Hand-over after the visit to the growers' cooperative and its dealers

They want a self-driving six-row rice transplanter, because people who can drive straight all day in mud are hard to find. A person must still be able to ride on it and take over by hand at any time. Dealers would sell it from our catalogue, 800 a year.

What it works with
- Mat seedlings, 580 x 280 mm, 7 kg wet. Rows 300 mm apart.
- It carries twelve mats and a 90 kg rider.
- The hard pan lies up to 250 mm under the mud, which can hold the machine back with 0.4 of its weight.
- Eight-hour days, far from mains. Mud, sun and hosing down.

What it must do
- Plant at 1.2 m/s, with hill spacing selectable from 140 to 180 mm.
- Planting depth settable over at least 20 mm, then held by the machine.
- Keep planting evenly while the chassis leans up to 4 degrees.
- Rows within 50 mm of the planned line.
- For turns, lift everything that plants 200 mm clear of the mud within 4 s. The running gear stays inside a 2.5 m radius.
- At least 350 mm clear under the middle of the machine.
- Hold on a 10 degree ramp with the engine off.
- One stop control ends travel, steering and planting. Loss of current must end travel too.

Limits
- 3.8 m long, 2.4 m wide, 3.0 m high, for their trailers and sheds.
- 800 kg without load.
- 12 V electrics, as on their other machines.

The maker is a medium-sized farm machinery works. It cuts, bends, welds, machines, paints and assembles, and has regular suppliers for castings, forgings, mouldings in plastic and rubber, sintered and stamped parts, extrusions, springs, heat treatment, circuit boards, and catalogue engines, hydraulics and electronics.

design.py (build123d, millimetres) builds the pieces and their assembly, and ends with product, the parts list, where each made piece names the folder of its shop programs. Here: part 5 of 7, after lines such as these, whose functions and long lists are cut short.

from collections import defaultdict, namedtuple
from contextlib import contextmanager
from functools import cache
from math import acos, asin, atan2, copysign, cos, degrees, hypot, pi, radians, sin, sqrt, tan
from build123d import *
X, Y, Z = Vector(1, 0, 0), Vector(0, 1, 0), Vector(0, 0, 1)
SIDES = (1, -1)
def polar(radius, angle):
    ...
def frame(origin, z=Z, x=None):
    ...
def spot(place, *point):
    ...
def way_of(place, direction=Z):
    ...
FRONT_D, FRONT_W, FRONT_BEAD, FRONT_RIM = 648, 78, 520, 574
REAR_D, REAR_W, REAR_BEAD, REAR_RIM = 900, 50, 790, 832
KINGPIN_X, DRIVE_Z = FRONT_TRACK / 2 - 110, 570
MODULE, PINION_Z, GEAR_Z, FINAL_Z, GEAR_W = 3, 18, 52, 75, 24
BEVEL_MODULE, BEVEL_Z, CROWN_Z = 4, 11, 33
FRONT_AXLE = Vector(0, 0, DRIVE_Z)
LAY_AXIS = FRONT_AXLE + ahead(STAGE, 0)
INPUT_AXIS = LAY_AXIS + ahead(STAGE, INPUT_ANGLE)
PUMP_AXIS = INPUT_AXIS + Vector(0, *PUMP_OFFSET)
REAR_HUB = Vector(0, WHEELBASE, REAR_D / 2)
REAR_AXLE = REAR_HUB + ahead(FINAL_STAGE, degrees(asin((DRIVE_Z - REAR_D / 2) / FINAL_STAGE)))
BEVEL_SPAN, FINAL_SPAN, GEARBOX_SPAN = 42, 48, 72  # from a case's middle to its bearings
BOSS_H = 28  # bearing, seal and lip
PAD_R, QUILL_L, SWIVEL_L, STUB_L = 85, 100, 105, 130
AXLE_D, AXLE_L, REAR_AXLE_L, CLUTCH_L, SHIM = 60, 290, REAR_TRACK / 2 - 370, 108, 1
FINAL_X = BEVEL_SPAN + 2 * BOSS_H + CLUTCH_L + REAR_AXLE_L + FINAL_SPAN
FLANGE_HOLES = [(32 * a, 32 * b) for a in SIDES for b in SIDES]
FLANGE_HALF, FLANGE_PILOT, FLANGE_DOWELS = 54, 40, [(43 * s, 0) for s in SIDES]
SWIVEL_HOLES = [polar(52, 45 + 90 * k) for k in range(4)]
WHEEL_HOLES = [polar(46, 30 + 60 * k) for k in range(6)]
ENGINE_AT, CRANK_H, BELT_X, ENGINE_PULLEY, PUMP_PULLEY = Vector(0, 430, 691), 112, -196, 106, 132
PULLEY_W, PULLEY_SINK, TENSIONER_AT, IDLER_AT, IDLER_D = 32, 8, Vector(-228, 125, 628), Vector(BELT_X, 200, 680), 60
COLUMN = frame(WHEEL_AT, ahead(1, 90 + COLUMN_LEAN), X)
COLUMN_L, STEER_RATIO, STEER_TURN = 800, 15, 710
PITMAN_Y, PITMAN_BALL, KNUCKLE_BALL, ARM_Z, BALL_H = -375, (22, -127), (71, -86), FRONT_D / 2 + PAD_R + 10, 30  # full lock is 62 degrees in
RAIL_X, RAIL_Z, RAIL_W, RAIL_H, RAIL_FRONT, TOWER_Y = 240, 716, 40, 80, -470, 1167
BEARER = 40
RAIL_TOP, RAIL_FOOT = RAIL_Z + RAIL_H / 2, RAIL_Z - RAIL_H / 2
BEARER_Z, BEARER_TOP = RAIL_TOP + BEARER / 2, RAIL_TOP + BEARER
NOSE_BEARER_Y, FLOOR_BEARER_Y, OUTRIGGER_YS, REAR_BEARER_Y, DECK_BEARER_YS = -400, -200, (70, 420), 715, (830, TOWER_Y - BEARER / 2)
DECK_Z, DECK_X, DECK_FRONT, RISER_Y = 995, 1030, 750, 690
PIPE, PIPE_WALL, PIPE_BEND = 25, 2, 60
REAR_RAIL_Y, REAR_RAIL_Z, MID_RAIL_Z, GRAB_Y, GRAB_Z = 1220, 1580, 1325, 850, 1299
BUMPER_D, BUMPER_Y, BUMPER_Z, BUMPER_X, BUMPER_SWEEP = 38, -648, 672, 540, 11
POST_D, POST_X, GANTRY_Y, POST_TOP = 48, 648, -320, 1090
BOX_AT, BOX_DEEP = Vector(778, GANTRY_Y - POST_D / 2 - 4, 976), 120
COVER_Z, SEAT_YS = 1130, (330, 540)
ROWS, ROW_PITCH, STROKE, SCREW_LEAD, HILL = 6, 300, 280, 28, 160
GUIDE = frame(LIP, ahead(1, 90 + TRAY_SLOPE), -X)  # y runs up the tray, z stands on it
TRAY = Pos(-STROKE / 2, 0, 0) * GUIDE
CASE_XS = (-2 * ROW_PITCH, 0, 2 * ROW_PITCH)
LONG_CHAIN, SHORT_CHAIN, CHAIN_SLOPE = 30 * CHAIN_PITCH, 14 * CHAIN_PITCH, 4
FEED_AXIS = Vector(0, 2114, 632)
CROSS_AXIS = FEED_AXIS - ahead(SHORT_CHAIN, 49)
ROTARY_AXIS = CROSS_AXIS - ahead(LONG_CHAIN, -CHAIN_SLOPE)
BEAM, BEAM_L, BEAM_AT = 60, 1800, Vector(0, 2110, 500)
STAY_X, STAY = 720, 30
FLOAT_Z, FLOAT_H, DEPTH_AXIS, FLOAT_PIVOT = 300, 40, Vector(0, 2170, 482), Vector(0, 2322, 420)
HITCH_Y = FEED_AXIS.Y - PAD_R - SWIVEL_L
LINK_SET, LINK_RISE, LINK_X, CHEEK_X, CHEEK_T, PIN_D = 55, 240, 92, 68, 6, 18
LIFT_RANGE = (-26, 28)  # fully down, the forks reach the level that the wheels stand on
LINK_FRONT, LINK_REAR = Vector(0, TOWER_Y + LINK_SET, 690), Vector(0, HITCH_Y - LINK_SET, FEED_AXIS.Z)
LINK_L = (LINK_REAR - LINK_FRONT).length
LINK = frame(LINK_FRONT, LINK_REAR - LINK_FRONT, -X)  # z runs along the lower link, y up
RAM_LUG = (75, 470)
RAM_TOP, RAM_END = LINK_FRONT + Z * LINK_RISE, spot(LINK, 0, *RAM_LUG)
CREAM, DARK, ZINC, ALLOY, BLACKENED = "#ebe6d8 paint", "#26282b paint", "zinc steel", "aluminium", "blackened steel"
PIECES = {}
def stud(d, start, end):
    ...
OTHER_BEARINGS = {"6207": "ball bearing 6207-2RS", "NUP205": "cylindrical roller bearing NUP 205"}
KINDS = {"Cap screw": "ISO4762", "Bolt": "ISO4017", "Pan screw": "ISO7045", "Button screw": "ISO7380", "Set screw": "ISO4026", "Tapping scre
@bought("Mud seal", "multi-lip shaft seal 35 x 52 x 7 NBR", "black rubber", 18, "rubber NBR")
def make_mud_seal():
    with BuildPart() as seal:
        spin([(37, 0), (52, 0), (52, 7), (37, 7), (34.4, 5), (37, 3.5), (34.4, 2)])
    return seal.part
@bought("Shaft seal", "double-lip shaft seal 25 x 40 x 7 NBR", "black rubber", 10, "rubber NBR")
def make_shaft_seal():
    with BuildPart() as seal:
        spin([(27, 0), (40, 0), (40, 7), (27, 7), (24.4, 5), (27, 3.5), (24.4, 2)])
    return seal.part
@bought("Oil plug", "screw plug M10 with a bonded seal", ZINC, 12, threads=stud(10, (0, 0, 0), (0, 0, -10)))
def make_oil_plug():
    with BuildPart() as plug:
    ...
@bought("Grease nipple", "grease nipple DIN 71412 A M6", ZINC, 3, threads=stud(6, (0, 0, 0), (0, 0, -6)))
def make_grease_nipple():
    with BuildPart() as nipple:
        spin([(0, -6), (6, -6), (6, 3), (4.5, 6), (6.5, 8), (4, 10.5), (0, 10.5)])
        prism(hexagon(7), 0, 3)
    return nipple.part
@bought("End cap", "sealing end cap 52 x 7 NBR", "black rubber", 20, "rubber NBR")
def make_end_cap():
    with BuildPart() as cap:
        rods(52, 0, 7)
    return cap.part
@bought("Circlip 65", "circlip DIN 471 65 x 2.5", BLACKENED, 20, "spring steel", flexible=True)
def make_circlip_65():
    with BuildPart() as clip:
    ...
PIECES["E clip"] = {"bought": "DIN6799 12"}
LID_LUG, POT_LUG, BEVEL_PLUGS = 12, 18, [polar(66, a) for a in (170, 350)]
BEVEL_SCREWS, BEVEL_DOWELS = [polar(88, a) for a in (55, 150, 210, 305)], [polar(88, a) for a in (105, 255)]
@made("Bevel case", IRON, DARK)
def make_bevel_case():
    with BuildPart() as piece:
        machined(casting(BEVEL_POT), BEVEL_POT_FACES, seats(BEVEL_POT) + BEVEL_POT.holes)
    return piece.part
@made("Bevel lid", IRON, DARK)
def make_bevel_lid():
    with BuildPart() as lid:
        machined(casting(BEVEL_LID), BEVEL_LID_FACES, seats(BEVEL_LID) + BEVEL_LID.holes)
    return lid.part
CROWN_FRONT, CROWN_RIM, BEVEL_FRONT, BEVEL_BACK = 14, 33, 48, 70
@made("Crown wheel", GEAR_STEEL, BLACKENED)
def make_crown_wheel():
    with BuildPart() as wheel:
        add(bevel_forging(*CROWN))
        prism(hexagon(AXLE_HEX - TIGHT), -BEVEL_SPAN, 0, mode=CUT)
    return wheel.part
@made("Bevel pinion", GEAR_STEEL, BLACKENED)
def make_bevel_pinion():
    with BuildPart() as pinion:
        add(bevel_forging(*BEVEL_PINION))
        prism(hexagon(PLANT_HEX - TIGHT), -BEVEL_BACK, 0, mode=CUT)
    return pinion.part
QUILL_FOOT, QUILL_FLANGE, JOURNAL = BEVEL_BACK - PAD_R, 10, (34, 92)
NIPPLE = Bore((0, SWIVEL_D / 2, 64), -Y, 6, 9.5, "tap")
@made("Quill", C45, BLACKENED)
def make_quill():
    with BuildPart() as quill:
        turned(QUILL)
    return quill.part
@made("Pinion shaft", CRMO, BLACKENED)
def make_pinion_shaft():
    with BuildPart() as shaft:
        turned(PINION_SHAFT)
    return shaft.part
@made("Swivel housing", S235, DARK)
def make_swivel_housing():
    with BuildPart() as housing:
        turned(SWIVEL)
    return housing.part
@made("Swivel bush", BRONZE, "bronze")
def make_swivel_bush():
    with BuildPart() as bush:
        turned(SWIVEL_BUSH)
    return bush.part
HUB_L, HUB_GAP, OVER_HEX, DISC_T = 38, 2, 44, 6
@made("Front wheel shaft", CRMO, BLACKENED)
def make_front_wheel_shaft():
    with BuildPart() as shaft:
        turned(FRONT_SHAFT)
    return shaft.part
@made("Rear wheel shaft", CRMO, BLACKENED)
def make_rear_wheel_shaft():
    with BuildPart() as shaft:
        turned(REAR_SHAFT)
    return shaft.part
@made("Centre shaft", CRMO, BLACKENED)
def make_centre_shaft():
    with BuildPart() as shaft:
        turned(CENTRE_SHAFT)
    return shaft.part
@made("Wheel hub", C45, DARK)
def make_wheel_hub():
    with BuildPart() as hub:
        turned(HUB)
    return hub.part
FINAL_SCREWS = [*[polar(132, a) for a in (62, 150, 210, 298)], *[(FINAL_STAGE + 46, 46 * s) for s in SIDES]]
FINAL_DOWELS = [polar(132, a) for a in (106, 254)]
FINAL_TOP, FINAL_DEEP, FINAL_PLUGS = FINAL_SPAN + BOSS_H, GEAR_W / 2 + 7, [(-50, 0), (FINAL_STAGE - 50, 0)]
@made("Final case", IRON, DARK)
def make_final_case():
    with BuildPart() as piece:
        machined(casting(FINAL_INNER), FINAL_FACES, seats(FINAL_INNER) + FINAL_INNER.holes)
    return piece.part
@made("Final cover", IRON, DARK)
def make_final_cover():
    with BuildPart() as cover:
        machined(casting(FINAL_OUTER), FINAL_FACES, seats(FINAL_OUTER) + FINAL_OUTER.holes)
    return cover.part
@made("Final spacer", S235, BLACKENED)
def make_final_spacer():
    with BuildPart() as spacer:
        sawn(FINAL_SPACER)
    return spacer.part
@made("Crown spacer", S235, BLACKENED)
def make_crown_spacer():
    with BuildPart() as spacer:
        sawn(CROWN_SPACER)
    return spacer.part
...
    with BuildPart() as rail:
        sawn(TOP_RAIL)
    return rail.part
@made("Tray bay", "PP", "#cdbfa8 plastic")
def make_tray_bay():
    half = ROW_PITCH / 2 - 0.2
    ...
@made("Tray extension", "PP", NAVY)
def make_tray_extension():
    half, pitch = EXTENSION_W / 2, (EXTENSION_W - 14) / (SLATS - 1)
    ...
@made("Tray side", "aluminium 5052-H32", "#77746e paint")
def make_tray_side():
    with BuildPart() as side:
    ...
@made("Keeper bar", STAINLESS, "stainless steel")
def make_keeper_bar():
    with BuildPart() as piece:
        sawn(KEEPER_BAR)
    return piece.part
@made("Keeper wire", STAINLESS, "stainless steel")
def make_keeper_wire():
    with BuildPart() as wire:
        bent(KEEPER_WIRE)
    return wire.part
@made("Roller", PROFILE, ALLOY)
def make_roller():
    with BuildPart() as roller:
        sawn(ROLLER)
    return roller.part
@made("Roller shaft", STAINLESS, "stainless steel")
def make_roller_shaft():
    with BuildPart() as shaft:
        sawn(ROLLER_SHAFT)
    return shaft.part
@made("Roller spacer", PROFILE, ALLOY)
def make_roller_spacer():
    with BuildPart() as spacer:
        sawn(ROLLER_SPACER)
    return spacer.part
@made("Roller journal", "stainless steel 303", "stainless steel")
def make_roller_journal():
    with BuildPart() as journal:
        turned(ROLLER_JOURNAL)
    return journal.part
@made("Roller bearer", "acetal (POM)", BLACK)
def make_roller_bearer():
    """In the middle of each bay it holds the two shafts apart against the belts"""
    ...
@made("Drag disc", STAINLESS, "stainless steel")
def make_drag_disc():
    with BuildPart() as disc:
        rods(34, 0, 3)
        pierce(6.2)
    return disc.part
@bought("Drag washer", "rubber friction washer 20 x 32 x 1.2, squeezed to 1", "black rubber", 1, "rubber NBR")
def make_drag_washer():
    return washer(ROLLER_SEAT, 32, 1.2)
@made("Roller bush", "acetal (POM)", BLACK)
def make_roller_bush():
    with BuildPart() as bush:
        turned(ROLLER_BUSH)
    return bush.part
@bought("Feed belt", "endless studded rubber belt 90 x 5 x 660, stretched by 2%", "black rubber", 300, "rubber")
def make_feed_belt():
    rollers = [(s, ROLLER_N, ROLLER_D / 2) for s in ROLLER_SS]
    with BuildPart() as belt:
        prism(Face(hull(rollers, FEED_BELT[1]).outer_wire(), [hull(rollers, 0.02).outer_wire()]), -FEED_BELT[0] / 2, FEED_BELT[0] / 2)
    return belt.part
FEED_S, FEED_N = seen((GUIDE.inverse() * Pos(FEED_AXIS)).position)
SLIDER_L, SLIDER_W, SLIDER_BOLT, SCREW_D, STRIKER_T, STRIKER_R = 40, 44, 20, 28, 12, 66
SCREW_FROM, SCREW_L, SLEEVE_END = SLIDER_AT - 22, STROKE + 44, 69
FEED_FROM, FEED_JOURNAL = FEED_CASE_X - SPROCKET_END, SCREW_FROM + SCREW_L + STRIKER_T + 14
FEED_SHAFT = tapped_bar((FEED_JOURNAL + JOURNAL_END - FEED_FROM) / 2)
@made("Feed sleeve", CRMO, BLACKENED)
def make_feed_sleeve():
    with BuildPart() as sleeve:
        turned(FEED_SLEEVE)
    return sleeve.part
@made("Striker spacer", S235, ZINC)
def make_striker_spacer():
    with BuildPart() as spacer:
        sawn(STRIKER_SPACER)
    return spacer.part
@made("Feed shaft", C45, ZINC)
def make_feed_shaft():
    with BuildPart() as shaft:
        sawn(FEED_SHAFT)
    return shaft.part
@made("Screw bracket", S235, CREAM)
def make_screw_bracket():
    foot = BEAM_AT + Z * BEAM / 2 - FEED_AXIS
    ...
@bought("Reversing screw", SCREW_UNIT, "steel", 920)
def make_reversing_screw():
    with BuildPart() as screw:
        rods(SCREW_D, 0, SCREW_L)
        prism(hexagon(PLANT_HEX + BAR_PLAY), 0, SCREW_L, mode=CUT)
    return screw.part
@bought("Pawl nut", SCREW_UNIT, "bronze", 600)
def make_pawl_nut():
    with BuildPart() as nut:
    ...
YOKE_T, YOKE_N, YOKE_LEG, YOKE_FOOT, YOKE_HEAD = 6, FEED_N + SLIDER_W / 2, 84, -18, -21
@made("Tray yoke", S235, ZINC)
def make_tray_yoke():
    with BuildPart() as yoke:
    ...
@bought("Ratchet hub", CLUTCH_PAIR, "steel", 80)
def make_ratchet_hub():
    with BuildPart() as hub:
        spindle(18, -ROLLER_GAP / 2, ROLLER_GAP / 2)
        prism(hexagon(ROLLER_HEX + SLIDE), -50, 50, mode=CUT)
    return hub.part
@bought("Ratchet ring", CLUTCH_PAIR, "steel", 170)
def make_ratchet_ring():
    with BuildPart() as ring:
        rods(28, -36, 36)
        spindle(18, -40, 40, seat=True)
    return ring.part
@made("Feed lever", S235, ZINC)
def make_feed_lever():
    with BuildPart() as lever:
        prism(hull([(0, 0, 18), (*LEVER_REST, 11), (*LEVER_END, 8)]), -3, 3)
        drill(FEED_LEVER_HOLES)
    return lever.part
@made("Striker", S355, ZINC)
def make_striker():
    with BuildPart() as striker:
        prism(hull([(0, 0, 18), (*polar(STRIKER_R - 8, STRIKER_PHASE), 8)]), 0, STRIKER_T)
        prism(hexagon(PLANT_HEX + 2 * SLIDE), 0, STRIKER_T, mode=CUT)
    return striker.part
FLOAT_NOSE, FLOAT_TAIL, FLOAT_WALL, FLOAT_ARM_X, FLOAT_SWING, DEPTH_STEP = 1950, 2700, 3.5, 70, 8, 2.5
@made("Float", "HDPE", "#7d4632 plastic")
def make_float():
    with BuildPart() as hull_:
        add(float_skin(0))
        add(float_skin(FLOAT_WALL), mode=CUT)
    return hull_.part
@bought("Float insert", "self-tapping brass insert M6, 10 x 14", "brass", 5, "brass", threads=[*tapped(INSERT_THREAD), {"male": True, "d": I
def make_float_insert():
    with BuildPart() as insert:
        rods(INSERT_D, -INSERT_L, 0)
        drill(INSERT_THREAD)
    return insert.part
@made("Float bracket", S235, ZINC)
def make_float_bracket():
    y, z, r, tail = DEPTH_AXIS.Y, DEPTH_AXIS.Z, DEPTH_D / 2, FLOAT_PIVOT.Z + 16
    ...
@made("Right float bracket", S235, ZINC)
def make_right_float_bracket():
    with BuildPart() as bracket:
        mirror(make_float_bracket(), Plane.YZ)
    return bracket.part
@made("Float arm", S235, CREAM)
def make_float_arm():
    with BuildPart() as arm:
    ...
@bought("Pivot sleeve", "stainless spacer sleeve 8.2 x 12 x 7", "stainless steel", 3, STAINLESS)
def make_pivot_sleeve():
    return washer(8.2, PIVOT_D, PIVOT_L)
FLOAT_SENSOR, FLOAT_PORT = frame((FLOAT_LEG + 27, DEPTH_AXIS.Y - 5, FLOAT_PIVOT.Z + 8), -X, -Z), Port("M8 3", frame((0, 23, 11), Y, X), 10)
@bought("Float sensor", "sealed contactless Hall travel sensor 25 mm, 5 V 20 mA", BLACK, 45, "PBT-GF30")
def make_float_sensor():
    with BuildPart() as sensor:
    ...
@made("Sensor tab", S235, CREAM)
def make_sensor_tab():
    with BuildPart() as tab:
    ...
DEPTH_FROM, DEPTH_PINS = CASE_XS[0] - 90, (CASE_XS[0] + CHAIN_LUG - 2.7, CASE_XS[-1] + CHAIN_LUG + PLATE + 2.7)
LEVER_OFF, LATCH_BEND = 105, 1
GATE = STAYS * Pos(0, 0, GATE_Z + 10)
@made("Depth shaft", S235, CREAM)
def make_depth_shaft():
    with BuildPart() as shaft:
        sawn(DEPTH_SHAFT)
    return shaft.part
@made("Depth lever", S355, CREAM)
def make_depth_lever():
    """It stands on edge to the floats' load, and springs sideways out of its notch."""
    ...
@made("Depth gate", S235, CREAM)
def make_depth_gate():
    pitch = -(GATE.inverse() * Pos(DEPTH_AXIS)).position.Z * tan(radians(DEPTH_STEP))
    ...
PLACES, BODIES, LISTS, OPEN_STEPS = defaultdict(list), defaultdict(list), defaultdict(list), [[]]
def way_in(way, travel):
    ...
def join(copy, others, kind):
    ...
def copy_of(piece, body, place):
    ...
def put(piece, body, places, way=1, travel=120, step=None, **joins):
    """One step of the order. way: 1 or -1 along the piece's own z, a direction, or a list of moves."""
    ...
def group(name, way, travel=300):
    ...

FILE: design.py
def screws(kind, d, length, body, place, points=((0, 0),), grip=None, singly=False, then=()):
    """Screws that bear on z = 0 of place; with a grip, each gets its nut. then: further moves of the nut's way out, or else the screw's."""
    if singly:
        return [screws(kind, d, length, body, place, [p], grip, then=then)[0] for p in points]
    size = f"{d}x{length}" if kind == "Tapping screw" else f"M{d}x{length}"
    PIECES[f"{kind} {size}"] = {"bought": f"{KINDS[kind]} {size}"} if kind in KINDS else {
        "bought": f"hexagon bolt {size} with captive washer", "material": "steel", "finish": ZINC, "threads": stud(d, (0, 0, 0), (0, 0, -length))}
    copies = put(f"{kind} {size}", body, [place * Pos(*p) for p in points], [way_of(place) * (length + 2), *([] if grip else then)])
    if grip:
        nuts(d, body, [place * Pos(*p, -grip) * FLIP for p in points], length - grip + 2, then)
    return copies


def nuts(d, body, places, travel=20, then=()):
    PIECES[f"Nut M{d}"] = {"bought": f"ISO10511 M{d}"}
    for place in places:
        put(f"Nut M{d}", body, place, [way_of(place) * travel, *then])


def dowels(d, length, body, places, into):
    PIECES[f"Dowel {d}x{length}"] = {"bought": f"ISO2338 {d}x{length}"}
    return put(f"Dowel {d}x{length}", body, places, travel=length + 2, press=into)


def locating_pins(d, length, body, places, into):
    """A round dowel, and a diamond pin that is relieved toward it, so that the distance of their holes may scatter."""
    first, second = places
    dowels(d, length, body, first, into)
    PIECES[f"Diamond pin {d}x{length}"] = {"bought": f"hardened diamond locating pin {d} m6 x {length}", "finish": "steel", "material": "steel"}
    put(f"Diamond pin {d}x{length}", body, frame(second.position, way_of(second), second.position - first.position), travel=length + 2, press=into)


def bearing(number, place, way, fixed, turning, shaft):
    """Presses a bearing onto its shaft, and gives the outer ring."""
    PIECES[f"Inner ring {number}"] = PIECES[f"Outer ring {number}"] = {"bought": OTHER_BEARINGS[number], "material": "steel", "finish": "steel"} if number in OTHER_BEARINGS else {"bought": f"BEARING {number}"}
    inner, outer = copy_of(f"Inner ring {number}", turning, place), copy_of(f"Outer ring {number}", fixed, place)
    OPEN_STEPS[-1].append({"put": [inner, outer], **way_in(way_of(place) * way, 90)})
    join(inner, shaft, "press")
    return outer


def bearing_pair(number, middle, span, fixed, turning, shaft):
    return [bearing(number, middle * turn * Pos(0, 0, span), 1, fixed, turning, shaft) for turn in (Location(), FLIP)]


def unit(parts, way, travel=200):
    """The fixed and the moving parts of one bought unit, as (piece, body, place)."""
    copies = [copy_of(*part) for part in parts]
    OPEN_STEPS[-1].append({"put": copies, **way_in(way, travel)})
    return copies


def hinge(name, on, at, axis, type="hinge", **more):
    LISTS["joints"].append({"name": name, "type": type, "on": on, "moves": name, "at": Vector(at), "axis": axis, **more})
    return name


def couple(follows, drive, between, **more):
    LISTS["couples"].append({"follows": follows, "drive": drive, "between": between, **more})


def stop(joint, at, *between):
    LISTS["stops"].append({"joint": joint, "at": at, "between": between})


def drive(joint, by, rated, peak, speed, **more):
    LISTS["drives"].append({"joint": joint, "by": by, "rated": rated, "peak": peak, "speed": speed, **more})


def meshed(angle, teeth, mate, line):
    """How far a gear must be turned to mesh with one that is turned by angle; line leads from that one to it."""
    toward = degrees(atan2(line.Z, line.Y))
    return toward + 180 + 180 / mate - (angle - toward) * teeth / mate


def on_x(point, angle=0, side=1):
    return frame(point, X * side, Vector(0, *polar(1, angle)))


FLIP, HAND = Rot(180, 0, 0), {1: "left", -1: "right"}
OVER = {1: Location(), -1: Rot(0, 180, 0)}  # a flat piece is turned over for the right side
ABOUT = {1: Location(), -1: Rot(0, 0, 180)}
BEVEL_RATIO, FINAL_RATIO, SPUR_RATIO = CROWN_Z / BEVEL_Z, FINAL_Z / PINION_Z, GEAR_Z / PINION_Z
SPACING_RATIO = pi * REAR_D / (2 * HILL) / FINAL_RATIO
WOUND = {"in_place": "wound"}


def weld_frame():
    c = "chassis"
    bearer = put("Floor bearer", c, on_x((-FLOOR_BEARER.length / 2, REAR_BEARER_Y, BEARER_Z)), Z)
    rails = put("Frame rail", c, [frame((RAIL_X * s, RAIL_FRONT, RAIL_Z), Y, -X) for s in SIDES], -Z, weld=bearer)
    post = put("Post", c, Location(), -Z, 600, weld=rails)
    put("Engine plate", c, Pos(0, ENGINE_AT.Y, RAIL_FOOT), -1, weld=rails)
    put("Tensioner plate", c, on_x(TENSIONER_AT), -Z, weld=rails[1])
    put("Seat hoop", c, [Pos(0, y, 0) * Location(Plane.XZ) for y in SEAT_YS], Z, weld=rails)
    crosses = put("Cross tube", c, [on_x((-RAIL_OUT, y, BEARER_Z)) for y in DECK_BEARER_YS], Z, weld=rails)
    tray = put("Battery tray", c, Pos(TRAY_AT), weld=crosses)
    put("Battery stop", c, [on_x(BATTERY_AT + Vector(-BATTERY_STOP.length / 2, (BATTERY[1] / 2 + 5.2) * s, 5)) for s in SIDES], Z, weld=tray)
    uprights = [put("Upright", c, [Pos(RAIL_X * s, y, BEARER_TOP) for s in SIDES], weld=cross) for y, cross in zip(DECK_BEARER_YS, crosses)]
    decks = [put("Deck bearer", c, on_x((NOTCH - DECK_X, y, DECK_Z - BEARER / 2)), Z, weld=pair) for y, pair in zip(DECK_BEARER_YS, uprights)]
    for s, rail, upright in zip(SIDES, rails, uprights[1]):
        put("Tower brace", c, Pos(RAIL_X * s, 0, 0) * SIDE_VIEW, X * s, weld=[rail, crosses[1], upright])
        put("Rail sleeve", c, [on_x((RAIL_IN * s, y, RAIL_Z), side=s) for y in AXLE_BOLT_YS], travel=60, weld=rail)
    put("Tower", c, Pos(0, TOWER_Y, LINK_FRONT.Z), Y, weld=[crosses[1], decks[1]])
    stays = [put("Bumper stay", c, frame((RAIL_X * s, BUMPER_BACK, RAIL_FOOT - 10), Y, X * s), -Z, weld=rail) for s, rail in zip(SIDES, rails)]
    put("Booster plate", c, Pos(BOOSTER_AT), -1, weld=stays)
    bumper = put("Bumper", c, Location(), -Y, 400, weld=stays)
    put("Pole socket", c, Pos(POLE_AT), weld=bumper)
    put("Step loop", c, [Pos(LOOP_X * s, bumper_y(LOOP_X), BUMPER_Z) * Rot(0, 0, BUMPER_SWEEP * s) * Pos(0, (BUMPER_D + LOOP_D) / 2) for s in SIDES], -Z, weld=bumper)
    put("Belly guard", c, SIDE_VIEW, -Z, weld=stays)
    put("Controller plate", c, BOX, weld=post)
    put("Post cap", c, [Pos(POST_X * s, GANTRY_Y, POST_TOP) for s in SIDES], weld=post)
    rims = []
    for s, rail in zip(SIDES, rails):
        arms = put("Outrigger", c, [frame((RAIL_IN * s, y, BEARER_Z), X * s, Y * s) for y in (FLOOR_BEARER_Y, *OUTRIGGER_YS)], Z, weld=rail)
        put("Nose bearer", c, frame((RAIL_IN * s, NOSE_BEARER_Y, BEARER_Z), X * s, Y * s), Z, weld=rail)
        for piece, y, ends in zip(("Front stringer", "Step stringer", "Tail stringer"), (FLOOR_BEARER_Y, *OUTRIGGER_YS), (arms[:2], arms[1:], arms[2:])):
            put(piece, c, [frame((x * s, y + BEARER / 2, BEARER_TOP - STRINGER_H / 2), Y, -X) for x in STEP_STRINGER_XS], Z, weld=ends)
        put("Deck stringer", c, [frame((x * s, DECK_BEARER_YS[0] + BEARER / 2, DECK_RIM_Z), Y, -X) for x in DECK_STRINGER_XS], Z, weld=decks)
        put("Step rim", c, Pos(0, 0, STEP_RIM_Z) * OVER[s], X * s, 350, weld=arms)
        put("Ladder", c, Pos(0, sum(OUTRIGGER_YS) / 2) * ABOUT[s], -Z, weld=arms[1:])
        put("Marker arm", c, marker(s), -Y, weld=post)
        put("Marker rod", c, Pos(spot(marker(s), 0, 0, MARKER_L - 14)), -1, 30)
        rims.append(put("Deck rim", c, Pos(0, 0, DECK_RIM_Z) * OVER[s], X * s, 400, weld=decks))
        for x in DECK_STRINGER_XS[2::-2]:
            put("Rim stay", c, frame((x * s, DECK_FRONT + NOTCH, DECK_RIM_Z), Y, -X), X * -s, 260, weld=[rims[-1], decks[0]])
        put("Mid step", c, Pos(808 * s, DECK_FRONT - PIPE / 2 - MID_STEP_T, DECK_RIM_Z) * SIDE_VIEW, -Y, weld=rims[-1])
    put("Tank plate", c, Pos(OIL_TANK_AT), -1, weld=[arms[2], bearer])
    put("Cable stop", c, PEDAL_BACK, -Z, weld=put("Pedal cheek", c, [PEDAL * Pos(0, 0, z) for z in (PEDAL_GAP / 2, -PEDAL_GAP / 2 - 4)], Z, weld=arms[1]))
    mid = put("Mid rail", c, on_x((NOTCH - DECK_X, REAR_RAIL_Y, MID_RAIL_Z)), Z)
    rail = put("Rear rail", c, Location(), travel=400, weld=[*rims, mid])
    for s, rim in zip(SIDES, rims):
        handle = put("Grab handle", c, Pos(DECK_X * s, 0, 0), Z - Y, weld=[rail, rim])
        put("Tube plug", c, frame((DECK_X * s, REAR_RAIL_Y + 30, DECK_RIM_Z), Y), travel=20, press=rim)
        put("Grab grip", c, Pos(DECK_X * s, GRAB_Y + 20, 1030), step={"along": handle}, glue=handle)  # slit along its back, and put round the handle after painting
    for member, place in BRIDGES.values():
        put("Tie bridge", c, place, travel=30, weld=member)


def marker(s):
    out = Vector(polar(1, 90 - s * (90 + MARKER_SWING)))
    return frame(Vector(POST_X * s, GANTRY_Y, MARKER_Z) + out.cross(Z) * s * (POST_D / 2 + 8.8) - out * 20, out, Z.cross(out))


BOX, PEDAL_BACK, SPACING = frame(BOX_AT, -Y, X), PEDAL * frame((PEDAL_WEB, 0, 0), X, -Z), frame((0, SPACING_Y, DRIVE_Z), Y, -X)
CHEEKS = ["Pedal cheek-1", "Pedal cheek-2"]


def fit_pedal(pins):
    c = "chassis"
    pedal = hinge("brake pedal", c, PEDAL.position, X, range=[0, PEDAL_TRAVEL])
    screws("Cap screw", 8, 10, c, PEDAL_BACK * Pos(0, -HEEL_DOWN) * FLIP)
    with group(pedal, [Z * 70, Y * -10, Z * 220]):
        arm = put("Brake pedal", pedal, PEDAL)
        put("Pedal pad", pedal, frame(spot(PEDAL, 0, PEDAL_L, PAD_SET), Y + Z, X), weld=arm)
    dowels(10, 20, c, PEDAL * Pos(0, 0, 10) * FLIP, CHEEKS)
    heel = spot(PEDAL, PEDAL_HALF, -HEEL_DOWN)
    LISTS["springs"].append({"copy": put("Pedal spring", c, frame(heel, Y), -X), "from": [pedal, heel], "to": [c, heel + Y * PEDAL_SPRING["fitted_length"]]})
    put("Brake switch", c, PEDAL_BACK * Pos(0, SWITCH_UP, 6), [Y * 60, X * -50, Y * 100, Z * -700])
    for at, pin in zip((0, PEDAL_TRAVEL), pins):
        stop(pedal, at, arm, pin)
    LISTS["couples"].append({"follows": "brake lever", "drive": pedal, "ratio": CABLE_EYE / BRAKE_ARM, "cable": True})
    on_brake = lambda x: spot(SPACING, x, -BRAKE_ARM, -BRAKE_L - 5)
    LISTS["cables"].append({"d": 5, "finish": "black rubber", "through": [
        [pedal, spot(PEDAL, PEDAL_HALF, CABLE_EYE), Y], [c, spot(PEDAL, PEDAL_WEB + 20, CABLE_EYE), Y], [c, (-325, 160, 725), Y - X * 0.5 - Z * 0.4], [c, (-400, 270, 660), Y - Z], [c, (-370, 500, 520), Y + X * 0.3],
        [c, on_brake(BRAKE_LUG + 20), X], ["brake lever", on_brake(BRAKE_CAM[0] + 7), X]]})


def fit_latch():
    latch = hinge("parking latch", "chassis", spot(PEDAL, *LATCH_AT), X, range=[0, LATCH_SHUT - LATCH_REST], after={"brake pedal": PEDAL_TRAVEL}, holds_by="hand")
    strut = put("Parking latch", latch, PEDAL * Pos(*LATCH_AT) * Rot(0, 0, LATCH_REST), Y + Z)
    screws("Bolt", 6, 25, "chassis", PEDAL * Pos(*LATCH_AT, -PEDAL_GAP / 2 - 4) * FLIP, grip=PEDAL_GAP + 8)
    stop(latch, 0, strut, "Floor mat-2")
    stop(latch, LATCH_SHUT - LATCH_REST, strut, "Dowel 8x16-1")


def fit_quill(name, apex, toward, crown_side, body, turning, piece="Quill", stand=0):
    """Builds a pinion cartridge, which the caller screws to its case; gives the quill and the pinion."""
    pad = frame(apex + toward * PAD_R, toward, X)
    with group(name + " quill", toward, 80):
        with group(name + " pinion shaft", toward, 150):
            shaft = put("Pinion shaft", turning, pad)
            ring = bearing("6205", pad * Pos(0, 0, QUILL_L - 15), 1, body, turning, shaft)
        quill = put(piece, body, pad, -1, 160, press=ring)
        join(quill, bearing("NUP205", pad * Pos(0, 0, QUILL_FOOT), -1, body, turning, shaft), "press")
        pinion = put("Bevel pinion", turning, frame(apex, -toward, X * -crown_side), press=shaft)
    return quill, pinion


def close_case(place, lid, case, rings, body, holes, pins):
    """Dowels a lid onto a case whose floor lies along +z of place, over the bearings' outer rings."""
    locating_pins(8, 24, body, [place * Pos(*p, 14) * FLIP for p in pins], case)
    cover = put(lid, body, place * FLIP)
    for near, far in rings:
        join(near, case, "press")
        join(far, cover, "press")
    screws("Cap screw", 8, 30, body, place * FLIP * Pos(0, 0, LID_LUG), [(x, -y) for x, y in holes])
    return cover


def bevel_box(name, apex, toward, pot_side, crown_side, body, turning, shaft_piece, closures):
    """A bevel case with its crown shaft; gives the crown wheel."""
    place, middle = frame(apex - X * pot_side * BEVEL_SPAN, X * pot_side, toward), frame(apex, X * pot_side, toward)
    case = put("Bevel case", body, place)
    put(closures[0], body, place * Pos(0, 0, 2 * BEVEL_SPAN + 18), -1, press=case)
    with group(name + " shaft", X * -pot_side, 200):
        shaft = put(shaft_piece, turning, middle * FLIP)
        crown = put("Crown wheel", turning, frame(apex, X * -crown_side, toward), -1, press=shaft)
        put("Crown spacer", turning, frame(apex + X * crown_side * CROWN_FRONT, X * -crown_side), travel=160)
        rings = bearing_pair("6207", middle, BEVEL_SPAN, body, turning, shaft)
    seal = put(closures[1], body, place * FLIP * Pos(0, 0, 18))
    join(seal, close_case(place, "Bevel lid", case, [rings], body, BEVEL_SCREWS, BEVEL_DOWELS), "press")
    put("Oil plug", body, [place * FLIP * Pos(*p, BOSS_H) for p in BEVEL_PLUGS], travel=15)
    return crown


def axle_tube(name, piece, length, axis, s, start, inner_turn=0, outer_way=Y):
    place = frame(axis + X * s * start, X * s, Y * s)
    inner, outer = place * Rot(0, 0, inner_turn), frame(spot(place, 0, 0, length), X * -s, outer_way)
    with group(name + " tube", X * s, 450):
        pipe = put(piece, "chassis", place * Pos(0, 0, 10))
        put("Axle hanger", "chassis", place * Pos(0, 0, RAIL_OUT + SHIM - start), travel=250, weld=pipe)
        put("Axle flange", "chassis", inner, -1, weld=pipe)
        locating_pins(12, 24, "chassis", [outer * Pos(*p, 10) * FLIP for p in FLANGE_DOWELS], put("Axle flange", "chassis", outer, -1, weld=pipe))
    return inner * Pos(0, 0, 10), outer * Pos(0, 0, 10)


def hang_axle(axis):
    """Shims of the thickness that the welded frame needs fill the gaps."""
    for s in SIDES:
        place = frame(axis + X * s * RAIL_OUT, X * s, Y * s)
        put("Hanger shim", "chassis", place, Y, 260)
        screws("Bolt", 12, 35, "chassis", place * Pos(0, 0, SHIM + 10), HANGER_HOLES)


LAY_ANGLE = meshed(0, GEAR_Z, PINION_Z, LAY_AXIS - FRONT_AXLE)
INPUT_TURN = meshed(LAY_ANGLE, GEAR_Z, PINION_Z, INPUT_AXIS - LAY_AXIS)


def fit_front_axle():
    c, place = "chassis", on_x(FRONT_AXLE + X * GEARBOX_SPLIT)
    diff, lay, motor = hinge("differential", c, FRONT_AXLE, X), hinge("lay shaft", c, LAY_AXIS, X), hinge("hydraulic motor", c, INPUT_AXIS, X)
    with group("front axle", -Z, 400):
        case = put("Gearbox case", c, place)
        put("Mud seal", c, on_x(FRONT_AXLE + X * (GEARBOX_SPAN + 18)), -1, 160, press=case)
        with group("differential", -X):
            shaft = put("Differential", diff, on_x(FRONT_AXLE))
            crown = put("Crown wheel", diff, on_x(FRONT_AXLE), -1, press=shaft)
            wheel = put("Axle gear", diff, on_x(FRONT_AXLE + X * GEAR_X), press=shaft)
            put("Thrust spacer", diff, on_x(FRONT_AXLE - X * GEARBOX_SPAN), -1)
            rings = [bearing_pair("6207", on_x(FRONT_AXLE), GEARBOX_SPAN, c, diff, shaft)]
            with group("lay shaft", -Y):
                shaft = put("Lay shaft", lay, on_x(LAY_AXIS, LAY_ANGLE))
                couple(lay, diff, [put("Spur pinion", lay, on_x(LAY_AXIS + X * GEAR_X, LAY_ANGLE), press=shaft), wheel], ratio=-SPUR_RATIO)
                put("Lay spacer", lay, on_x(LAY_AXIS + X * (GEAR_W / 2 - GEAR_X)), -1, 160)
                wheel = put("Lay gear", lay, on_x(LAY_AXIS - X * GEAR_X, LAY_ANGLE), -1, press=shaft)
                rings.append(bearing_pair("6205", on_x(LAY_AXIS), GEARBOX_SPAN, c, lay, shaft))
            with group("input shaft", INPUT_AXIS - LAY_AXIS):
                shaft = put("Input shaft", motor, on_x(INPUT_AXIS, INPUT_TURN))
                couple(motor, lay, [put("Spur pinion", motor, on_x(INPUT_AXIS - X * GEAR_X, INPUT_TURN), -1, press=shaft), wheel], ratio=-SPUR_RATIO)
                put("Input spacer", motor, on_x(INPUT_AXIS + X * (GEAR_W / 2 - GEAR_X)), travel=160)
                rings.append(bearing_pair("6205", on_x(INPUT_AXIS), GEARBOX_SPAN, c, motor, shaft))
        seal = put("Mud seal", c, on_x(FRONT_AXLE - X * (GEARBOX_SPAN + 18), side=-1))
        join(seal, close_case(place, "Gearbox cover", case, rings, c, GEARBOX_SCREWS, GEARBOX_DOWELS), "press")
        put("Oil plug", c, [on_x(FRONT_AXLE + Vector(GEARBOX_FACE, *p)) for p in GEARBOX_PLUGS], travel=15)
        couple(diff, "propeller shaft", [crown, fit_quill("outlet", FRONT_AXLE, Y, -1, c, "propeller shaft", "Outlet quill")[1]], ratio=1 / BEVEL_RATIO)
        screws("Cap screw", 8, 25, c, frame(FRONT_AXLE + Y * (GEARBOX_PAD + QUILL_FLANGE), Y, X), FLANGE_HOLES)
        put("Mud seal", c, frame(FRONT_AXLE + Y * (PAD_R + QUILL_L + 1.5), Y), press="Outlet quill-1")
        for s in SIDES:
            name, top, apex = HAND[s], FRONT_AXLE + X * s * KINGPIN_X, Vector(KINGPIN_X * s, 0, FRONT_D / 2)
            knuckle, pad = hinge(name + " kingpin", c, top - Z * 100, Z), Pos(apex + Z * PAD_R)
            upright, wheel = hinge(name + " kingpin shaft", knuckle, pad.position, Z), hinge(name + " front wheel", knuckle, apex, X)
            put("Front half shaft", diff, on_x(FRONT_AXLE + X * s * HALF_SHAFT_X, side=s))
            locating_pins(12, 24, c, [on_x(FRONT_AXLE + Vector((GEARBOX_FACE - 14) * s, *p), side=s) for p in FLANGE_DOWELS], case if s > 0 else "Gearbox cover-1")
            inner, outer = axle_tube(name + " front", "Axle tube", AXLE_L, FRONT_AXLE, s, GEARBOX_FACE)
            screws("Cap screw", 8, 25, c, inner, FLANGE_HOLES, singly=True)
            head = unit([("Kingpin head", c, Pos(top) * ABOUT[-s]), ("Head sleeve", diff, on_x(top, side=-s)), ("Head sleeve", upright, Pos(top) * FLIP)], X * s)
            couple(upright, diff, head[:0:-1], ratio=-s, unit=True)  # steering also rolls the wheel by a third of its angle
            screws("Cap screw", 8, 25, c, outer, FLANGE_HOLES, singly=True)
            with group(name + " knuckle", -Z):
                crown = bevel_box(name + " knuckle", apex, Z, -s, s, knuckle, wheel, "Front wheel shaft", ("End cap", "Mud seal"))
                quill, pinion = fit_quill(name + " knuckle", apex, Z, s, knuckle, upright)
                couple(wheel, upright, [crown, pinion], ratio=-s / BEVEL_RATIO)
                put("Steering arm", knuckle, pad * Pos(0, 0, QUILL_FLANGE + 4) * OVER[s], Z, 140)
                screws("Cap screw", 8, 30, knuckle, pad * Pos(0, 0, QUILL_FLANGE + 8), FLANGE_HOLES)
                fit_swivel(name, pad, c, knuckle, quill)
            screws("Cap screw", 8, 20, c, pad * Pos(0, 0, SWIVEL_L - 10) * FLIP, SWIVEL_HOLES, singly=True)
        fit_hydrostatic_unit()
    hang_axle(FRONT_AXLE)


def fit_swivel(name, pad, fixed, turning, quill):
    put("Swivel seal", turning, pad * Pos(0, 0, JOURNAL[0] + 0.1 - V_RING_SET), press=quill)
    with group(name + " swivel", way_of(pad), 130):
        put("Swivel bush", fixed, pad, -1, press=put("Swivel housing", fixed, pad))
        put("Grease nipple", fixed, pad * frame(NIPPLE.at, Y), travel=10)
    put("Circlip 65", turning, pad * Pos(0, 0, JOURNAL[1] + 0.05), snap=quill)


def fit_rear_axle():
    c = "chassis"
    prop, cross, out = hinge("propeller shaft", c, FRONT_AXLE + Y * 130, Y), hinge("rear axle", c, REAR_AXLE, X), hinge("take-off", c, (0, TOWER_Y, LINK_FRONT.Z), Y)
    put("Coupling", prop, frame(FRONT_AXLE + Y * STUB_END, Y, X), press="Pinion shaft-1")
    with group(prop, Y, 900):
        start = frame(FRONT_AXLE + Y * (STUB_END + STUB_GAP), Y, X)
        put("Coupling", prop, start * Pos(0, 0, PROPELLER_SHAFT.length + STUB_GAP), press=put("Propeller shaft", prop, start))
    with group("rear axle", [Y * 40, Z * -500]):
        crown = bevel_box("rear centre", REAR_AXLE, -Y, 1, -1, c, cross, "Centre shaft", ("Mud seal", "Mud seal"))
        couple(prop, cross, [fit_quill("rear centre", REAR_AXLE, -Y, -1, c, prop)[1], crown], ratio=-BEVEL_RATIO)
        screws("Cap screw", 8, 25, c, frame(REAR_AXLE - Y * (PAD_R + QUILL_FLANGE), -Y, X), FLANGE_HOLES)
        parts = unit([("Spacing gearbox", c, SPACING), ("Spacing input", prop, SPACING), ("Spacing output", out, SPACING * Pos(0, TAKE_OFF_RISE))], -Y)
        couple(out, prop, parts[:0:-1], ratio=-SPACING_RATIO, unit=True)  # in the gear for 160 mm, with the planting clutch shut
        join(parts[0], f"Quill-{len(PLACES['Quill'])}", "clamp")
        screws("Cap screw", 10, 35, c, SPACING * COLLAR, COLLAR_SCREWS)
        cam = SPACING * Pos(*BRAKE_CAM)
        unit([("Brake housing", c, SPACING), ("Brake disc", prop, SPACING), ("Brake lever", hinge("brake lever", c, spot(cam, 0, 0, -42), Y), cam)], -Y)
        screws("Cap screw", 8, 20, c, SPACING * Pos(0, 0, -8) * OVER[-1], [b.at[:2] for b in SPACING_HOLES], then=[Y * -80])
        for s in SIDES:
            name, start, hub = HAND[s], BEVEL_SPAN + BOSS_H, REAR_HUB + X * s * FINAL_X
            wheel, seat = hinge(name + " rear wheel", c, hub, X), on_x(REAR_AXLE + X * s * start, side=s)
            unit([("Side clutch", c, seat), ("Clutch pack", cross, seat)], X * s)
            screws("Cap screw", 8, 100, c, seat * Pos(0, 0, CLUTCH_L - CLUTCH_SINK), FLANGE_HOLES)
            inner, outer = axle_tube(name + " rear", "Rear axle tube", REAR_AXLE_L, REAR_AXLE, s, start + CLUTCH_L, CLUTCH_TURN, REAR_AXLE - REAR_HUB)
            screws("Cap screw", 8, 25, c, inner, FLANGE_HOLES, singly=True)
            with group(name + " final drive", X * s, 450):
                place, small, large = frame(hub, X * -s, REAR_AXLE - REAR_HUB), on_x(REAR_AXLE + X * s * FINAL_X, side=-s), on_x(hub, REAR_TURN, -s)
                case = put("Final case", c, place)
                put("Mud seal", c, small * Pos(0, 0, FINAL_SPAN + 18), -1, press=case)
                with group(name + " final pinion", X * s):
                    pinion = put("Final pinion", cross, small)
                    rings = [bearing_pair("6207", small, FINAL_SPAN, c, cross, pinion)]
                    with group(name + " final gear", REAR_HUB - REAR_AXLE):
                        shaft = put("Rear wheel shaft", wheel, large * FLIP)
                        gear = put("Final gear", wheel, large, press=shaft)
                        for side in (Location(), FLIP):
                            put("Final spacer", wheel, large * side * Pos(0, 0, GEAR_W / 2))
                        rings.append(bearing_pair("6207", large, FINAL_SPAN, c, wheel, shaft))
                seal = put("Mud seal", c, large * FLIP * Pos(0, 0, FINAL_SPAN + 18))
                join(seal, close_case(place, "Final cover", case, rings, c, FINAL_SCREWS, FINAL_DOWELS), "press")
                put("Oil plug", c, [place * FLIP * Pos(*p, FINAL_TOP) for p in FINAL_PLUGS], travel=15)
                put("Rear half shaft", cross, seat * Pos(0, 0, 70), -1, press=pinion)
            screws("Cap screw", 8, 25, c, outer, FLANGE_HOLES, singly=True)
            if s > 0:
                couple(cross, wheel, [pinion, gear], ratio=-FINAL_RATIO)
            else:
                couple(wheel, cross, [gear, pinion], ratio=-1 / FINAL_RATIO)
    hang_axle(REAR_AXLE)


REAR_TURN = min((meshed(0, PINION_Z, FINAL_Z, REAR_HUB - REAR_AXLE) + 360 * k / FINAL_Z for k in range(FINAL_Z)), key=lambda angle: abs((angle + 15) % 30 - 15))


def fit_wheels():
    for s in SIDES:
        for end, place in (("front", on_x(Vector(s * (KINGPIN_X + BEVEL_SPAN), 0, FRONT_D / 2), 90, s)), ("rear", on_x(REAR_HUB + X * s * (FINAL_X + FINAL_SPAN), REAR_TURN, s))):
            body, hub = f"{HAND[s]} {end} wheel", place * Pos(0, 0, BOSS_H + HUB_GAP)
            middle = hub * Pos(0, 0, HUB_L)
            put("Wheel hub", body, hub, travel=60)
            screws("Washer bolt", 10, 25, body, hub * Pos(0, 0, HUB_L + 2))
            with group(body, [X * s * 70, Z * -900]):
                inside = disc = put(end.title() + " disc", body, middle)
                if end == "rear":
                    inside = put("Spoke", body, [middle * Rot(0, 0, 360 / SPOKES * k) * frame((SPOKE_FROM, 0, 0), X) for k in range(SPOKES)], X * s, weld=disc)
                rim = put(end.title() + " rim", body, middle, weld=inside)
                put(end.title() + " tyre", body, middle * (FLIP if s < 0 else Location()), X * s, overmould=rim)
            screws("Bolt", 12, 20, body, middle * Pos(0, 0, DISC_T / 2), WHEEL_HOLES)


def fit_engine():
    c, place = "chassis", Pos(ENGINE_AT)
    crank = hinge("engine", c, ENGINE_AT + Z * CRANK_H, -X)
    put("Engine mount", c, [place * Pos(*p, -MOUNT_H) for p in ENGINE_FEET])
    nuts(8, c, [place * Pos(*p, -MOUNT_H - PLATE) * FLIP for p in ENGINE_FEET])
    with group("engine", [Z * 28, Y * -400, Z * 500]):
        drive(crank, unit([("Engine", c, place), ("Crankshaft", crank, place * CRANK)], Z), 36, 42, 21600)
        fit_pulley("Engine pulley", crank, ENGINE_AT + Z * CRANK_H)
    for x, y in ENGINE_FEET:
        nuts(8, c, [place * Pos(x, y, 12)], 14, [Vector(copysign(96, x), copysign(30, y)), Z * 500])
    put("Silencer", c, place, [Y * 20, (Y - Z) * 37, Z * -400])
    for hole in SILENCER_HOLES:
        screws("Bolt", 8, 20, c, place * frame(Vector(hole.at) + Y * 6, Y, X), then=[Z * 80, Y * 90, Z * 600])


def fit_hydrostatic_unit():
    c, place = "chassis", frame(INPUT_AXIS - X * GEARBOX_FACE, -X, -Y)
    pump, swash = hinge("pump", c, spot(place, *HST_PUMP, 50), X), hinge("swash plate", c, (place * SWASH).position, Z, range=[-18, 18])
    parts = unit([("Hydrostatic unit", c, place), ("Hydraulic motor shaft", "hydraulic motor", on_x(place.position, INPUT_TURN, -1)), ("Pump shaft", pump, place * Pos(*HST_PUMP))], -X, 55)
    screws("Cap screw", 8, 80, c, place * Pos(0, 0, HST_L - HST_SINK), FLANGE_HOLES)
    drive("left rear wheel", parts[:2], 2000, 3200, 180)
    drive(swash, unit([("Speed actuator", c, place * SWASH), ("Speed actuator shaft", swash, place * SWASH)], -Z), 20, 30, 30)
    screws("Cap screw", 6, 20, c, place * SWASH * Pos(0, 0, 8), SERVO_HOLES)
    fit_pulley("Pump pulley", pump, PUMP_AXIS)


def fit_pulley(piece, body, axis):
    place = on_x(axis + X * BELT_X, side=-1)
    put(piece, body, place, travel=25)
    screws("Washer bolt", 8, 20, body, place * Pos(0, 0, PULLEY_HUB[1]), then=[X * -20, Z * 300])


def fit_belt():
    """The belt passes flat between the pump's pulley and the rail; the tensioner presses on its slack strand."""
    c = "chassis"
    belt = put("V belt", c, Pos(BELT_X, 0, 0) * SIDE_VIEW, step=WOUND)
    couple("pump", "engine", ["Pump pulley-1", "Engine pulley-1"], belt=belt)
    idler = hinge("tension pulley", c, IDLER_AT, X)
    parts = unit([("Belt tensioner", c, on_x(TENSIONER_AT)), ("Tension pulley", idler, on_x(IDLER_AT))], -Z)
    couple(idler, "engine", [parts[1], "Engine pulley-1"], belt=belt, crossed=True)
    screws("Bolt", 12, 25, c, on_x(TENSIONER_AT - X * 6, side=-1))


def fit_steering_gear():
    c, place = "chassis", Pos(BOOSTER_AT)
    column = hinge("steering", c, spot(COLUMN, 0, 0, -70), way_of(COLUMN), range=[-STEER_TURN, STEER_TURN])
    sector, arm = hinge("pitman", c, BOOSTER_AT, Z), Pos(0, PITMAN_Y, ARM_Z)
    parts = unit([("Steering booster", c, place), ("Booster input", column, place * BOOSTER_COLUMN), ("Sector shaft", sector, place)], Z, 500)
    couple(sector, column, parts[:0:-1], ratio=1 / STEER_RATIO, unit=True)
    screws("Bolt", 10, 20, c, place * Pos(0, 0, -PLATE) * OVER[-1], BOOSTER_FEET, then=[Z * -46, Y * 50, Z * -300])
    fit_sensor("Angle sensor", place * Pos(0, 0, BOOSTER_H))
    put("Pitman arm", sector, arm, -1)
    screws("Washer bolt", 10, 25, sector, arm * FLIP)
    for s in SIDES:
        inner, outer = Vector(PITMAN_BALL[0] * s, PITMAN_Y + PITMAN_BALL[1], ARM_Z + BALL_H), Vector((KINGPIN_X + KNUCKLE_BALL[0]) * s, KNUCKLE_BALL[1], ARM_Z + BALL_H)
        tie, knuckle = hinge(HAND[s] + " tie rod", sector, inner, Z), HAND[s] + " kingpin"
        LISTS["loops"].append({"between": [tie, knuckle], "at": outer, "axis": Z})
        with group(tie, [Z * 26, X * s * 600]):
            put("Tie rod", tie, frame((inner + outer) / 2, outer - inner))
            for body, end, other in ((sector, inner, outer), (knuckle, outer, inner)):
                unit([("Ball socket", tie, frame(end, Z, other - end)), ("Ball stud", body, Pos(end))], end - other, 40)
        for body, end in ((sector, inner), (knuckle, outer)):
            nuts(10, body, [Pos(end - Z * BALL_H) * FLIP])


def fit_sensor(piece, place, body="chassis"):
    put(piece, body, place, travel=30)
    screws("Cap screw", 5, 10, body, place * Pos(0, 0, 4), SENSOR_HOLES)


def weld_link(body, place):
    bars = put("Link bar", body, [place * Pos(LINK_X * s, 0, -LINK_OVER) for s in SIDES], Z)
    for s, link in zip(SIDES, bars):
        put("Link eye", body, [place * frame((LINK_X * s, 0, z), X * s) for z in (0, LINK_L)], weld=link)
    return bars


def fit_pin(piece, body, axis, s, head, grip):
    place = on_x(axis + X * s * head, side=s)
    pin = put(piece, body, place, travel=grip + 10)
    put("E clip", body, place * Pos(0, 0, -grip - 1.35) * Rot(0, 0, 180), Y, 25, snap=pin)

def fit_lift():
    c, upper = "chassis", Pos(0, 0, LINK_RISE) * LINK
    lift, top = hinge("lift", c, LINK_FRONT, X, range=LIFT_RANGE), hinge("upper link", c, RAM_TOP, X)
    shaft_body, barrel = hinge("jointed shaft", lift, spot(LINK, 0, 0, LINK_PLATES[0]), way_of(LINK)), hinge("ram barrel", c, RAM_TOP, X)
    rod = hinge("ram", barrel, spot(RAM, 0, 0, RAM_BARREL), way_of(RAM), "slide", range=RAM_TRAVEL)
    hinge("hitch", lift, LINK_REAR, X)
    LISTS["loops"] += [{"between": [top, "hitch"], "at": LINK_REAR + Z * LINK_RISE, "axis": X}, {"between": [rod, lift], "at": RAM_END, "axis": X}]
    fit_sensor("Lift sensor", Pos(0, TOWER_Y, LINK_FRONT.Z) * LIFT_SENSOR)
    put("Shaft bush", c, frame((0, TOWER_Y + CHEEK_T, LINK_FRONT.Z), Y), press="Tower-1")
    with group("take-off", Y, 500):
        shaft = put("Take off shaft", "take-off", frame(LINK_FRONT - Y * 30, -Y, X))
        cup = put("Joint cup", "take-off", frame(LINK_FRONT, Y, X), press=shaft)
    with group("lower link", way_of(LINK)):
        bars = weld_link(lift, LINK)
        plates = put("Link plate", lift, [LINK * Pos(0, 0, z) for z in LINK_PLATES], Z, weld=bars)
        put("Shaft guard", lift, LINK * Pos(0, 0, LINK_PLATES[0] + 3), way_of(LINK, Y), weld=plates)
        for s, link in zip(SIDES, bars):
            put("Ram lug", lift, LINK * frame(((LINK_GAP - 4) * s, 0, RAM_LUG[1]), -X, Z), way_of(LINK, Y), weld=link)
        for z, plate, turn in zip(LINK_PLATES, plates, (FLIP, Location())):
            put("Shaft bush", lift, LINK * Pos(0, 0, z) * turn * Pos(0, 0, 3), press=plate)
            put("End guard", lift, LINK * Pos(0, 0, z) * turn * Pos(0, 0, 3), weld=plate)
        shaft = put("Jointed shaft", shaft_body, LINK * Pos(0, 0, (LINK_L - JOINTED_SHAFT.length) / 2), travel=700)
        for z, turn in zip(LINK_PLATES, (FLIP, Location())):
            put("Shaft journal", shaft_body, LINK * Pos(0, 0, z) * turn * Pos(0, 0, 3), travel=190, press=shaft)
        dowels(5, 30, shaft_body, [LINK * frame((0, -15, z), Y) for z in JOINTED_PINS], shaft)
        for z, turn in ((0, Location()), (LINK_L, FLIP)):
            put("Joint gaiter", shaft_body, LINK * Pos(0, 0, z) * turn, -1, press=shaft)
        spiders = [put("Joint spider", shaft_body, LINK * Pos(0, 0, z) * ABOUT[-1], way, press=shaft) for z, way in ((0, -1), (LINK_L, 1))]
    couple(shaft_body, "take-off", [spiders[0], cup], ratio=1)
    parts = unit([("Ram barrel", barrel, RAM), ("Ram rod", rod, RAM)], [Z * 200, Y * 300])
    with group("upper link", Y):
        bars, arm = weld_link(top, upper), upper * frame((-LINK_X - 5, 0, 0), -X, Z)
        put("Link brace", top, upper * frame((-LINK_GAP, 0, LINK_PLATES[1]), X, Y), Z, weld=bars)
        put("Lift magnet", top, arm * Pos(0, -MAGNET_R), -1, 20, glue=put("Magnet arm", top, arm, weld=bars[1]))
    drive(lift, parts, 2300, 2550, 18, brake=True)  # the check valve is the brake
    fit_pin("Long pin", c, RAM_TOP, 1, LONG_GRIP / 2, LONG_GRIP)
    fit_pin("Ram pin", lift, RAM_END, 1, LINK_GAP, RAM_GRIP)
    with group("planter", Y, 600):
        couple("planter input", shaft_body, [build_planter(), spiders[1]], ratio=1)
    fit_pin("Long pin", "hitch", LINK_REAR + Z * LINK_RISE, 1, LONG_GRIP / 2, LONG_GRIP)
    for s in SIDES:
        for body, axis in ((c, LINK_FRONT), ("hitch", LINK_REAR)):
            fit_pin("Short pin", body, axis, s, LONG_GRIP / 2, SHORT_GRIP)


def build_planter():
    """Builds the whole planter on its beam, and gives the joint cup that drives it."""
    pad = frame(FEED_AXIS - Y * PAD_R, -Y, X)
    p = hinge("planter roll", "hitch", spot(pad, 0, 0, 60), Y, range=[-ROLL, ROLL])
    inlet, feed, cross = hinge("planter input", p, pad.position, Y), hinge("feed screw", p, FEED_AXIS, X), hinge("cross shaft", p, CROSS_AXIS, X)
    depth = hinge("depth", p, DEPTH_AXIS, X, range=[-2 * DEPTH_STEP, 2 * DEPTH_STEP], after={"depth latch": LATCH_BEND}, holds_by=["Depth gate-1", "Depth lever-1"])
    beam = put("Beam", p, on_x(BEAM_AT - X * BEAM_L / 2))
    stays = put("Stay", p, [Pos(STAY_X * s, 0, 0) * STAYS for s in SIDES], Z, weld=beam)
    bar_place = GUIDE * RUNNER * Pos(0, 0, -24 - STAY / 2) * ALONG_TRAY
    put("Stay bar", p, bar_place * Pos(0, 0, -STAY_BAR.length / 2), Z, weld=stays)
    gate_bar = put("Gate bar", p, STAYS * frame((-GATE_BAR.length / 2, 0, GATE_Z), X, Y), Z, weld=stays)
    put("Case bracket", p, [Pos(x, 0, 0) for x in CASE_XS], Y, weld=beam)
    put("Feed bracket", p, [on_x(FEED_AXIS + X * x) for x in (BEVEL_SPAN + BOSS_H + SHIM, -BEVEL_SPAN - BOSS_H - SHIM - PLATE)], Z, weld=beam)
    bracket = put("Screw bracket", p, on_x(FEED_AXIS + X * (FEED_JOURNAL - 3.5)), Z, weld=beam)
    put("Feed stay", p, Pos(FEED_CASE_X - CHAIN_LUG - PLATE, 0, 0) * SIDE_VIEW, Z, weld=beam)
    peg = put("Roll stop", p, frame(BEAM_AT - Y * BEAM / 2, -Y), weld=beam)
    put("Sensor tab", p, FLOAT_SENSOR, -Z, weld=beam)
    put("Tie bridge", p, BEAM_BRIDGE, travel=30, weld=beam)
    put("Mud guard", p, [Pos(FLAP_X * s, 0, 0) * SIDE_VIEW for s in SIDES], -Y, 250, weld=beam)
    put("Marker boom", p, [Pos(STAY_FOOT + X * s * (BEAM_L / 2 - 15)) * Rot(0, 0, 16 * s) for s in SIDES], Z, weld=beam)
    fit_sensor("Float sensor", FLOAT_SENSOR, p)
    shaft = put("Depth shaft", depth, on_x(DEPTH_AXIS + X * DEPTH_FROM), travel=1500)
    put("Float arm", depth, [on_x(DEPTH_AXIS + X * (x + (FLOAT_ARM_X + 3) * s)) for x in CASE_XS for s in SIDES], Y - Z, weld=shaft)
    lever = put("Depth lever", depth, Pos(GATE_X, 0, 0), [Z * 26, X * -150], weld=shaft)
    put("Depth gate", p, Pos(GATE_X, 0, 0) * GATE, travel=160, weld=gate_bar)
    LISTS["limbs"].append({"name": "depth latch", "of": lever, "box": [[-10, 1800, 520], [10, 2200, 1100]], "at": [GATE_X, DEPTH_AXIS.Y, 520], "axis": Y, "range": [0, LATCH_BEND]})
    dowels(5, 30, depth, [Pos(DEPTH_AXIS + Vector(x, 0, 15)) * FLIP for x in DEPTH_PINS], shaft)
    with group("feed case", [Z * 85, Y * 300]):
        crown = bevel_box("feed", FEED_AXIS, -Y, 1, -1, p, feed, "Feed sleeve", ("Mud seal", "Mud seal"))
        quill, pinion = fit_quill("feed", FEED_AXIS, -Y, -1, p, inlet)
        couple(feed, inlet, [crown, pinion], ratio=-1 / BEVEL_RATIO)
        screws("Cap screw", 8, 25, p, pad * Pos(0, 0, QUILL_FLANGE), FLANGE_HOLES)
    for s in SIDES:
        put("Feed shim", p, on_x(FEED_AXIS + X * s * (BEVEL_SPAN + BOSS_H), side=s), Z)
        screws("Cap screw", 8, 20, p, on_x(FEED_AXIS + X * s * (BEVEL_SPAN + BOSS_H + SHIM + PLATE), side=s), FLANGE_HOLES)
    fit_swivel("roll", pad, "hitch", p, quill)
    hitch = put("Hitch", "hitch", Pos(0, HITCH_Y, FEED_AXIS.Z) * ABOUT[-1], -Y)
    screws("Cap screw", 8, 30, "hitch", pad * Pos(0, 0, SWIVEL_L - 10) * FLIP, SWIVEL_HOLES, 10 + CHEEK_T, singly=True)
    cup = put("Joint cup", inlet, frame(LINK_REAR, -Y, X), press=f"Pinion shaft-{len(PLACES['Pinion shaft'])}")
    for s in SIDES:
        for body, x, way, grip in (("hitch", CHEEK_X + CHEEK_T, s, CHEEK_T), (p, STAY_X - STAY / 2, -s, STAY)):
            seat = on_x(spot(STAYS, x * s, 0, SPRING_Z), side=way)
            put("Eye bolt", body, seat, travel=EYE_SHANK + 2)
            nuts(6, body, [seat * Pos(0, 0, -grip) * FLIP], EYE_SHANK - grip + 2)
        start = spot(STAYS, (CHEEK_X + CHEEK_T + EYE_REACH) * s, 0, SPRING_Z)
        LISTS["springs"].append({"copy": put("Roll spring", p, frame(start, X * s), -Y), "from": ["hitch", start], "to": [p, start + X * s * ROLL_SPRING["fitted_length"]]})
        stop(p, ROLL * s, peg, hitch)
    chain_case("feed chain", Pos(FEED_CASE_X, 0, 0) * FEED_FRAME, "Feed chain case", "Feed chain", SHORT_CHAIN, cross, feed, 0, [X * 3, Z * 300], [1])
    for k, x in enumerate(CASE_XS):
        rotary = hinge(f"rotary {k + 1}", p, ROTARY_AXIS + X * x, X)
        halves = chain_case(f"planting chain {k + 1}", Pos(x, 0, 0) * CHAIN_FRAME, "Chain case", "Planting chain", LONG_CHAIN, cross, rotary, ROTARY_PHASE, [X * -21, Y * 300], [0, 1])
        put("Rotary shaft", rotary, on_x(ROTARY_AXIS + X * (x - ROTARY_SHAFT.length / 2), ROTARY_PHASE), travel=200)
        for s, half in zip(SIDES, halves):
            rotary_case(2 * k + (3 + s) // 2, ROTARY_AXIS + X * x, s, rotary, half)
        fit_float(k + 1, Pos(x, 0, 0))
    for piece, x in (("Short sleeve", CASE_XS[0]), ("Long sleeve", CASE_XS[1])):
        put(piece, cross, on_x(CROSS_AXIS + X * (x + SLEEVE_GAP)), Z, 60)
    put("Cross shaft", cross, on_x(CROSS_AXIS - X * CROSS_SHAFT.length / 2), travel=1600)
    for s in SIDES:
        screws("Washer bolt", 8, 20, cross, on_x(CROSS_AXIS + X * s * CROSS_END, side=s))
    on_screw = lambda x, side=1: on_x(FEED_AXIS + X * x, side=side)
    put("Shaft bush", p, on_screw(FEED_JOURNAL - 0.5), travel=30, press=bracket)
    put("Striker spacer", feed, on_screw(SLEEVE_END))
    parts = unit([("Reversing screw", feed, on_screw(SCREW_FROM)), ("Pawl nut", "tray", TRAY * Pos(SLIDER_X, FEED_S, FEED_N) * ALONG_TRAY)], Z)
    couple("tray", feed, parts[::-1], ratio=SCREW_LEAD / 360, unit=True)  # one stroke: the pawl turns back by itself at each end
    strikers = put("Striker", feed, [on_screw(x) for x in (SCREW_FROM - STRIKER_T, SCREW_FROM + SCREW_L)], Z)
    put("Feed shaft", feed, on_screw(FEED_FROM), [X * -(FEED_SHAFT.length + 5), Y * 22, X * -1000])
    put("Shaft journal", feed, on_screw(FEED_JOURNAL), travel=30)
    for x, side in ((FEED_FROM, -1), (FEED_FROM + FEED_SHAFT.length, 1)):
        screws("Washer bolt", 8, 20, feed, on_screw(x, side))
    put("Guide rail", p, GUIDE * ALONG_TRAY * Pos(0, 0, -GUIDE_L / 2), [way_of(GUIDE) * 2, X * 2200])
    screws("Bolt", 6, 12, p, GUIDE * Pos(*GUIDE_BOLT, GUIDE_FOOT - PLATE) * FLIP, [(x, 0) for x in CASE_XS], then=[way_of(GUIDE, Y) * 60, Z * 800])
    ends = screws("Cap screw", 6, 8, p, GUIDE * Pos(0, 58, -23), [(END_STOP_X * s, 0) for s in SIDES])
    with group("tray", [way_of(GUIDE) * 40, Z * 600]):
        sides = build_tray(strikers[0])
        put("Shoe", p, [bar_place * Pos(0, STAY / 2, SHOE_X * s - SHOE.length / 2) for s in SIDES], -way_of(bar_place, Y))
        put("Tray yoke", "tray", TRAY * Pos(SLIDER_X, 0, 0) * ALONG_TRAY, -way_of(GUIDE))
        screws("Bolt", 6, 12, "tray", TRAY * Pos(SLIDER_X, FOOT_S - 3, YOKE_FOOT) * FLIP)
        screws("Button screw", 5, 16, "tray", TRAY * Pos(SLIDER_X, MID_S - 18, YOKE_HEAD) * FLIP)
    screws("Bolt", 6, 40, p, GUIDE * RUNNER * Pos(0, 0, -24 - STAY) * FLIP, [(SHOE_X * s, 0) for s in SIDES])
    screws("Bolt", 6, 50, "tray", TRAY * Pos(SLIDER_X, FEED_S, YOKE_N - SLIDER_W) * FLIP, [(0, SLIDER_BOLT * s) for s in SIDES], singly=True)
    for at, side, end in zip((0, STROKE), sides, ends):
        stop("tray", at, side, end)
    return cup


def chain_case(name, place, piece, chain, length, near, far, turn, way, held):
    """A chain case from the cross shaft to another shaft; the screws of the lugs numbered in held also take the bracket."""
    p, clear = "planter roll", chain_lugs(length, 1)
    with group(name, way):
        wheels, rings = [], []
        for body, x, angle in ((near, 0, 0), (far, length, turn)):
            wheels.append(put("Sprocket", body, on_x(spot(place, x, 0, 0), angle)))
            rings.append(bearing_pair("6005", place * Pos(x, 0, 0), CHAIN_BEARING, p, body, wheels[-1]))
        loop = put(chain, p, place, step=WOUND)
        halves = []
        for k, (side, pair) in enumerate(zip((Location(), FLIP), zip(*rings)), 1):
            with group(f"{name} half {k}", way_of(place * side), 120):
                halves.append(put(piece, p, place * side, press=list(pair)))
                put("Shaft seal", p, [place * side * Pos(x, 0, SPROCKET_END - 8) for x in (0, length)[:1 + (length == SHORT_CHAIN)]], -1, 50, press=halves[-1])
                if k == 1:
                    locating_pins(6, 20, p, [place * Pos(*at, 10) * FLIP for at in chain_dowels(length)], halves[0])
        screws("Cap screw", 6, 40, p, place * FLIP * Pos(0, 0, CHAIN_LUG), clear)
        screws("Cap screw", 6, 40, p, place * Pos(0, 0, CHAIN_LUG), [at for k, at in enumerate(clear) if k not in held])
    screws("Cap screw", 6, 40, p, place * Pos(0, 0, CHAIN_LUG + PLATE), [clear[k] for k in held])
    if length == SHORT_CHAIN:
        couple(near, far, wheels, belt=loop)
    else:
        couple(far, near, wheels[::-1], belt=loop)
    return halves
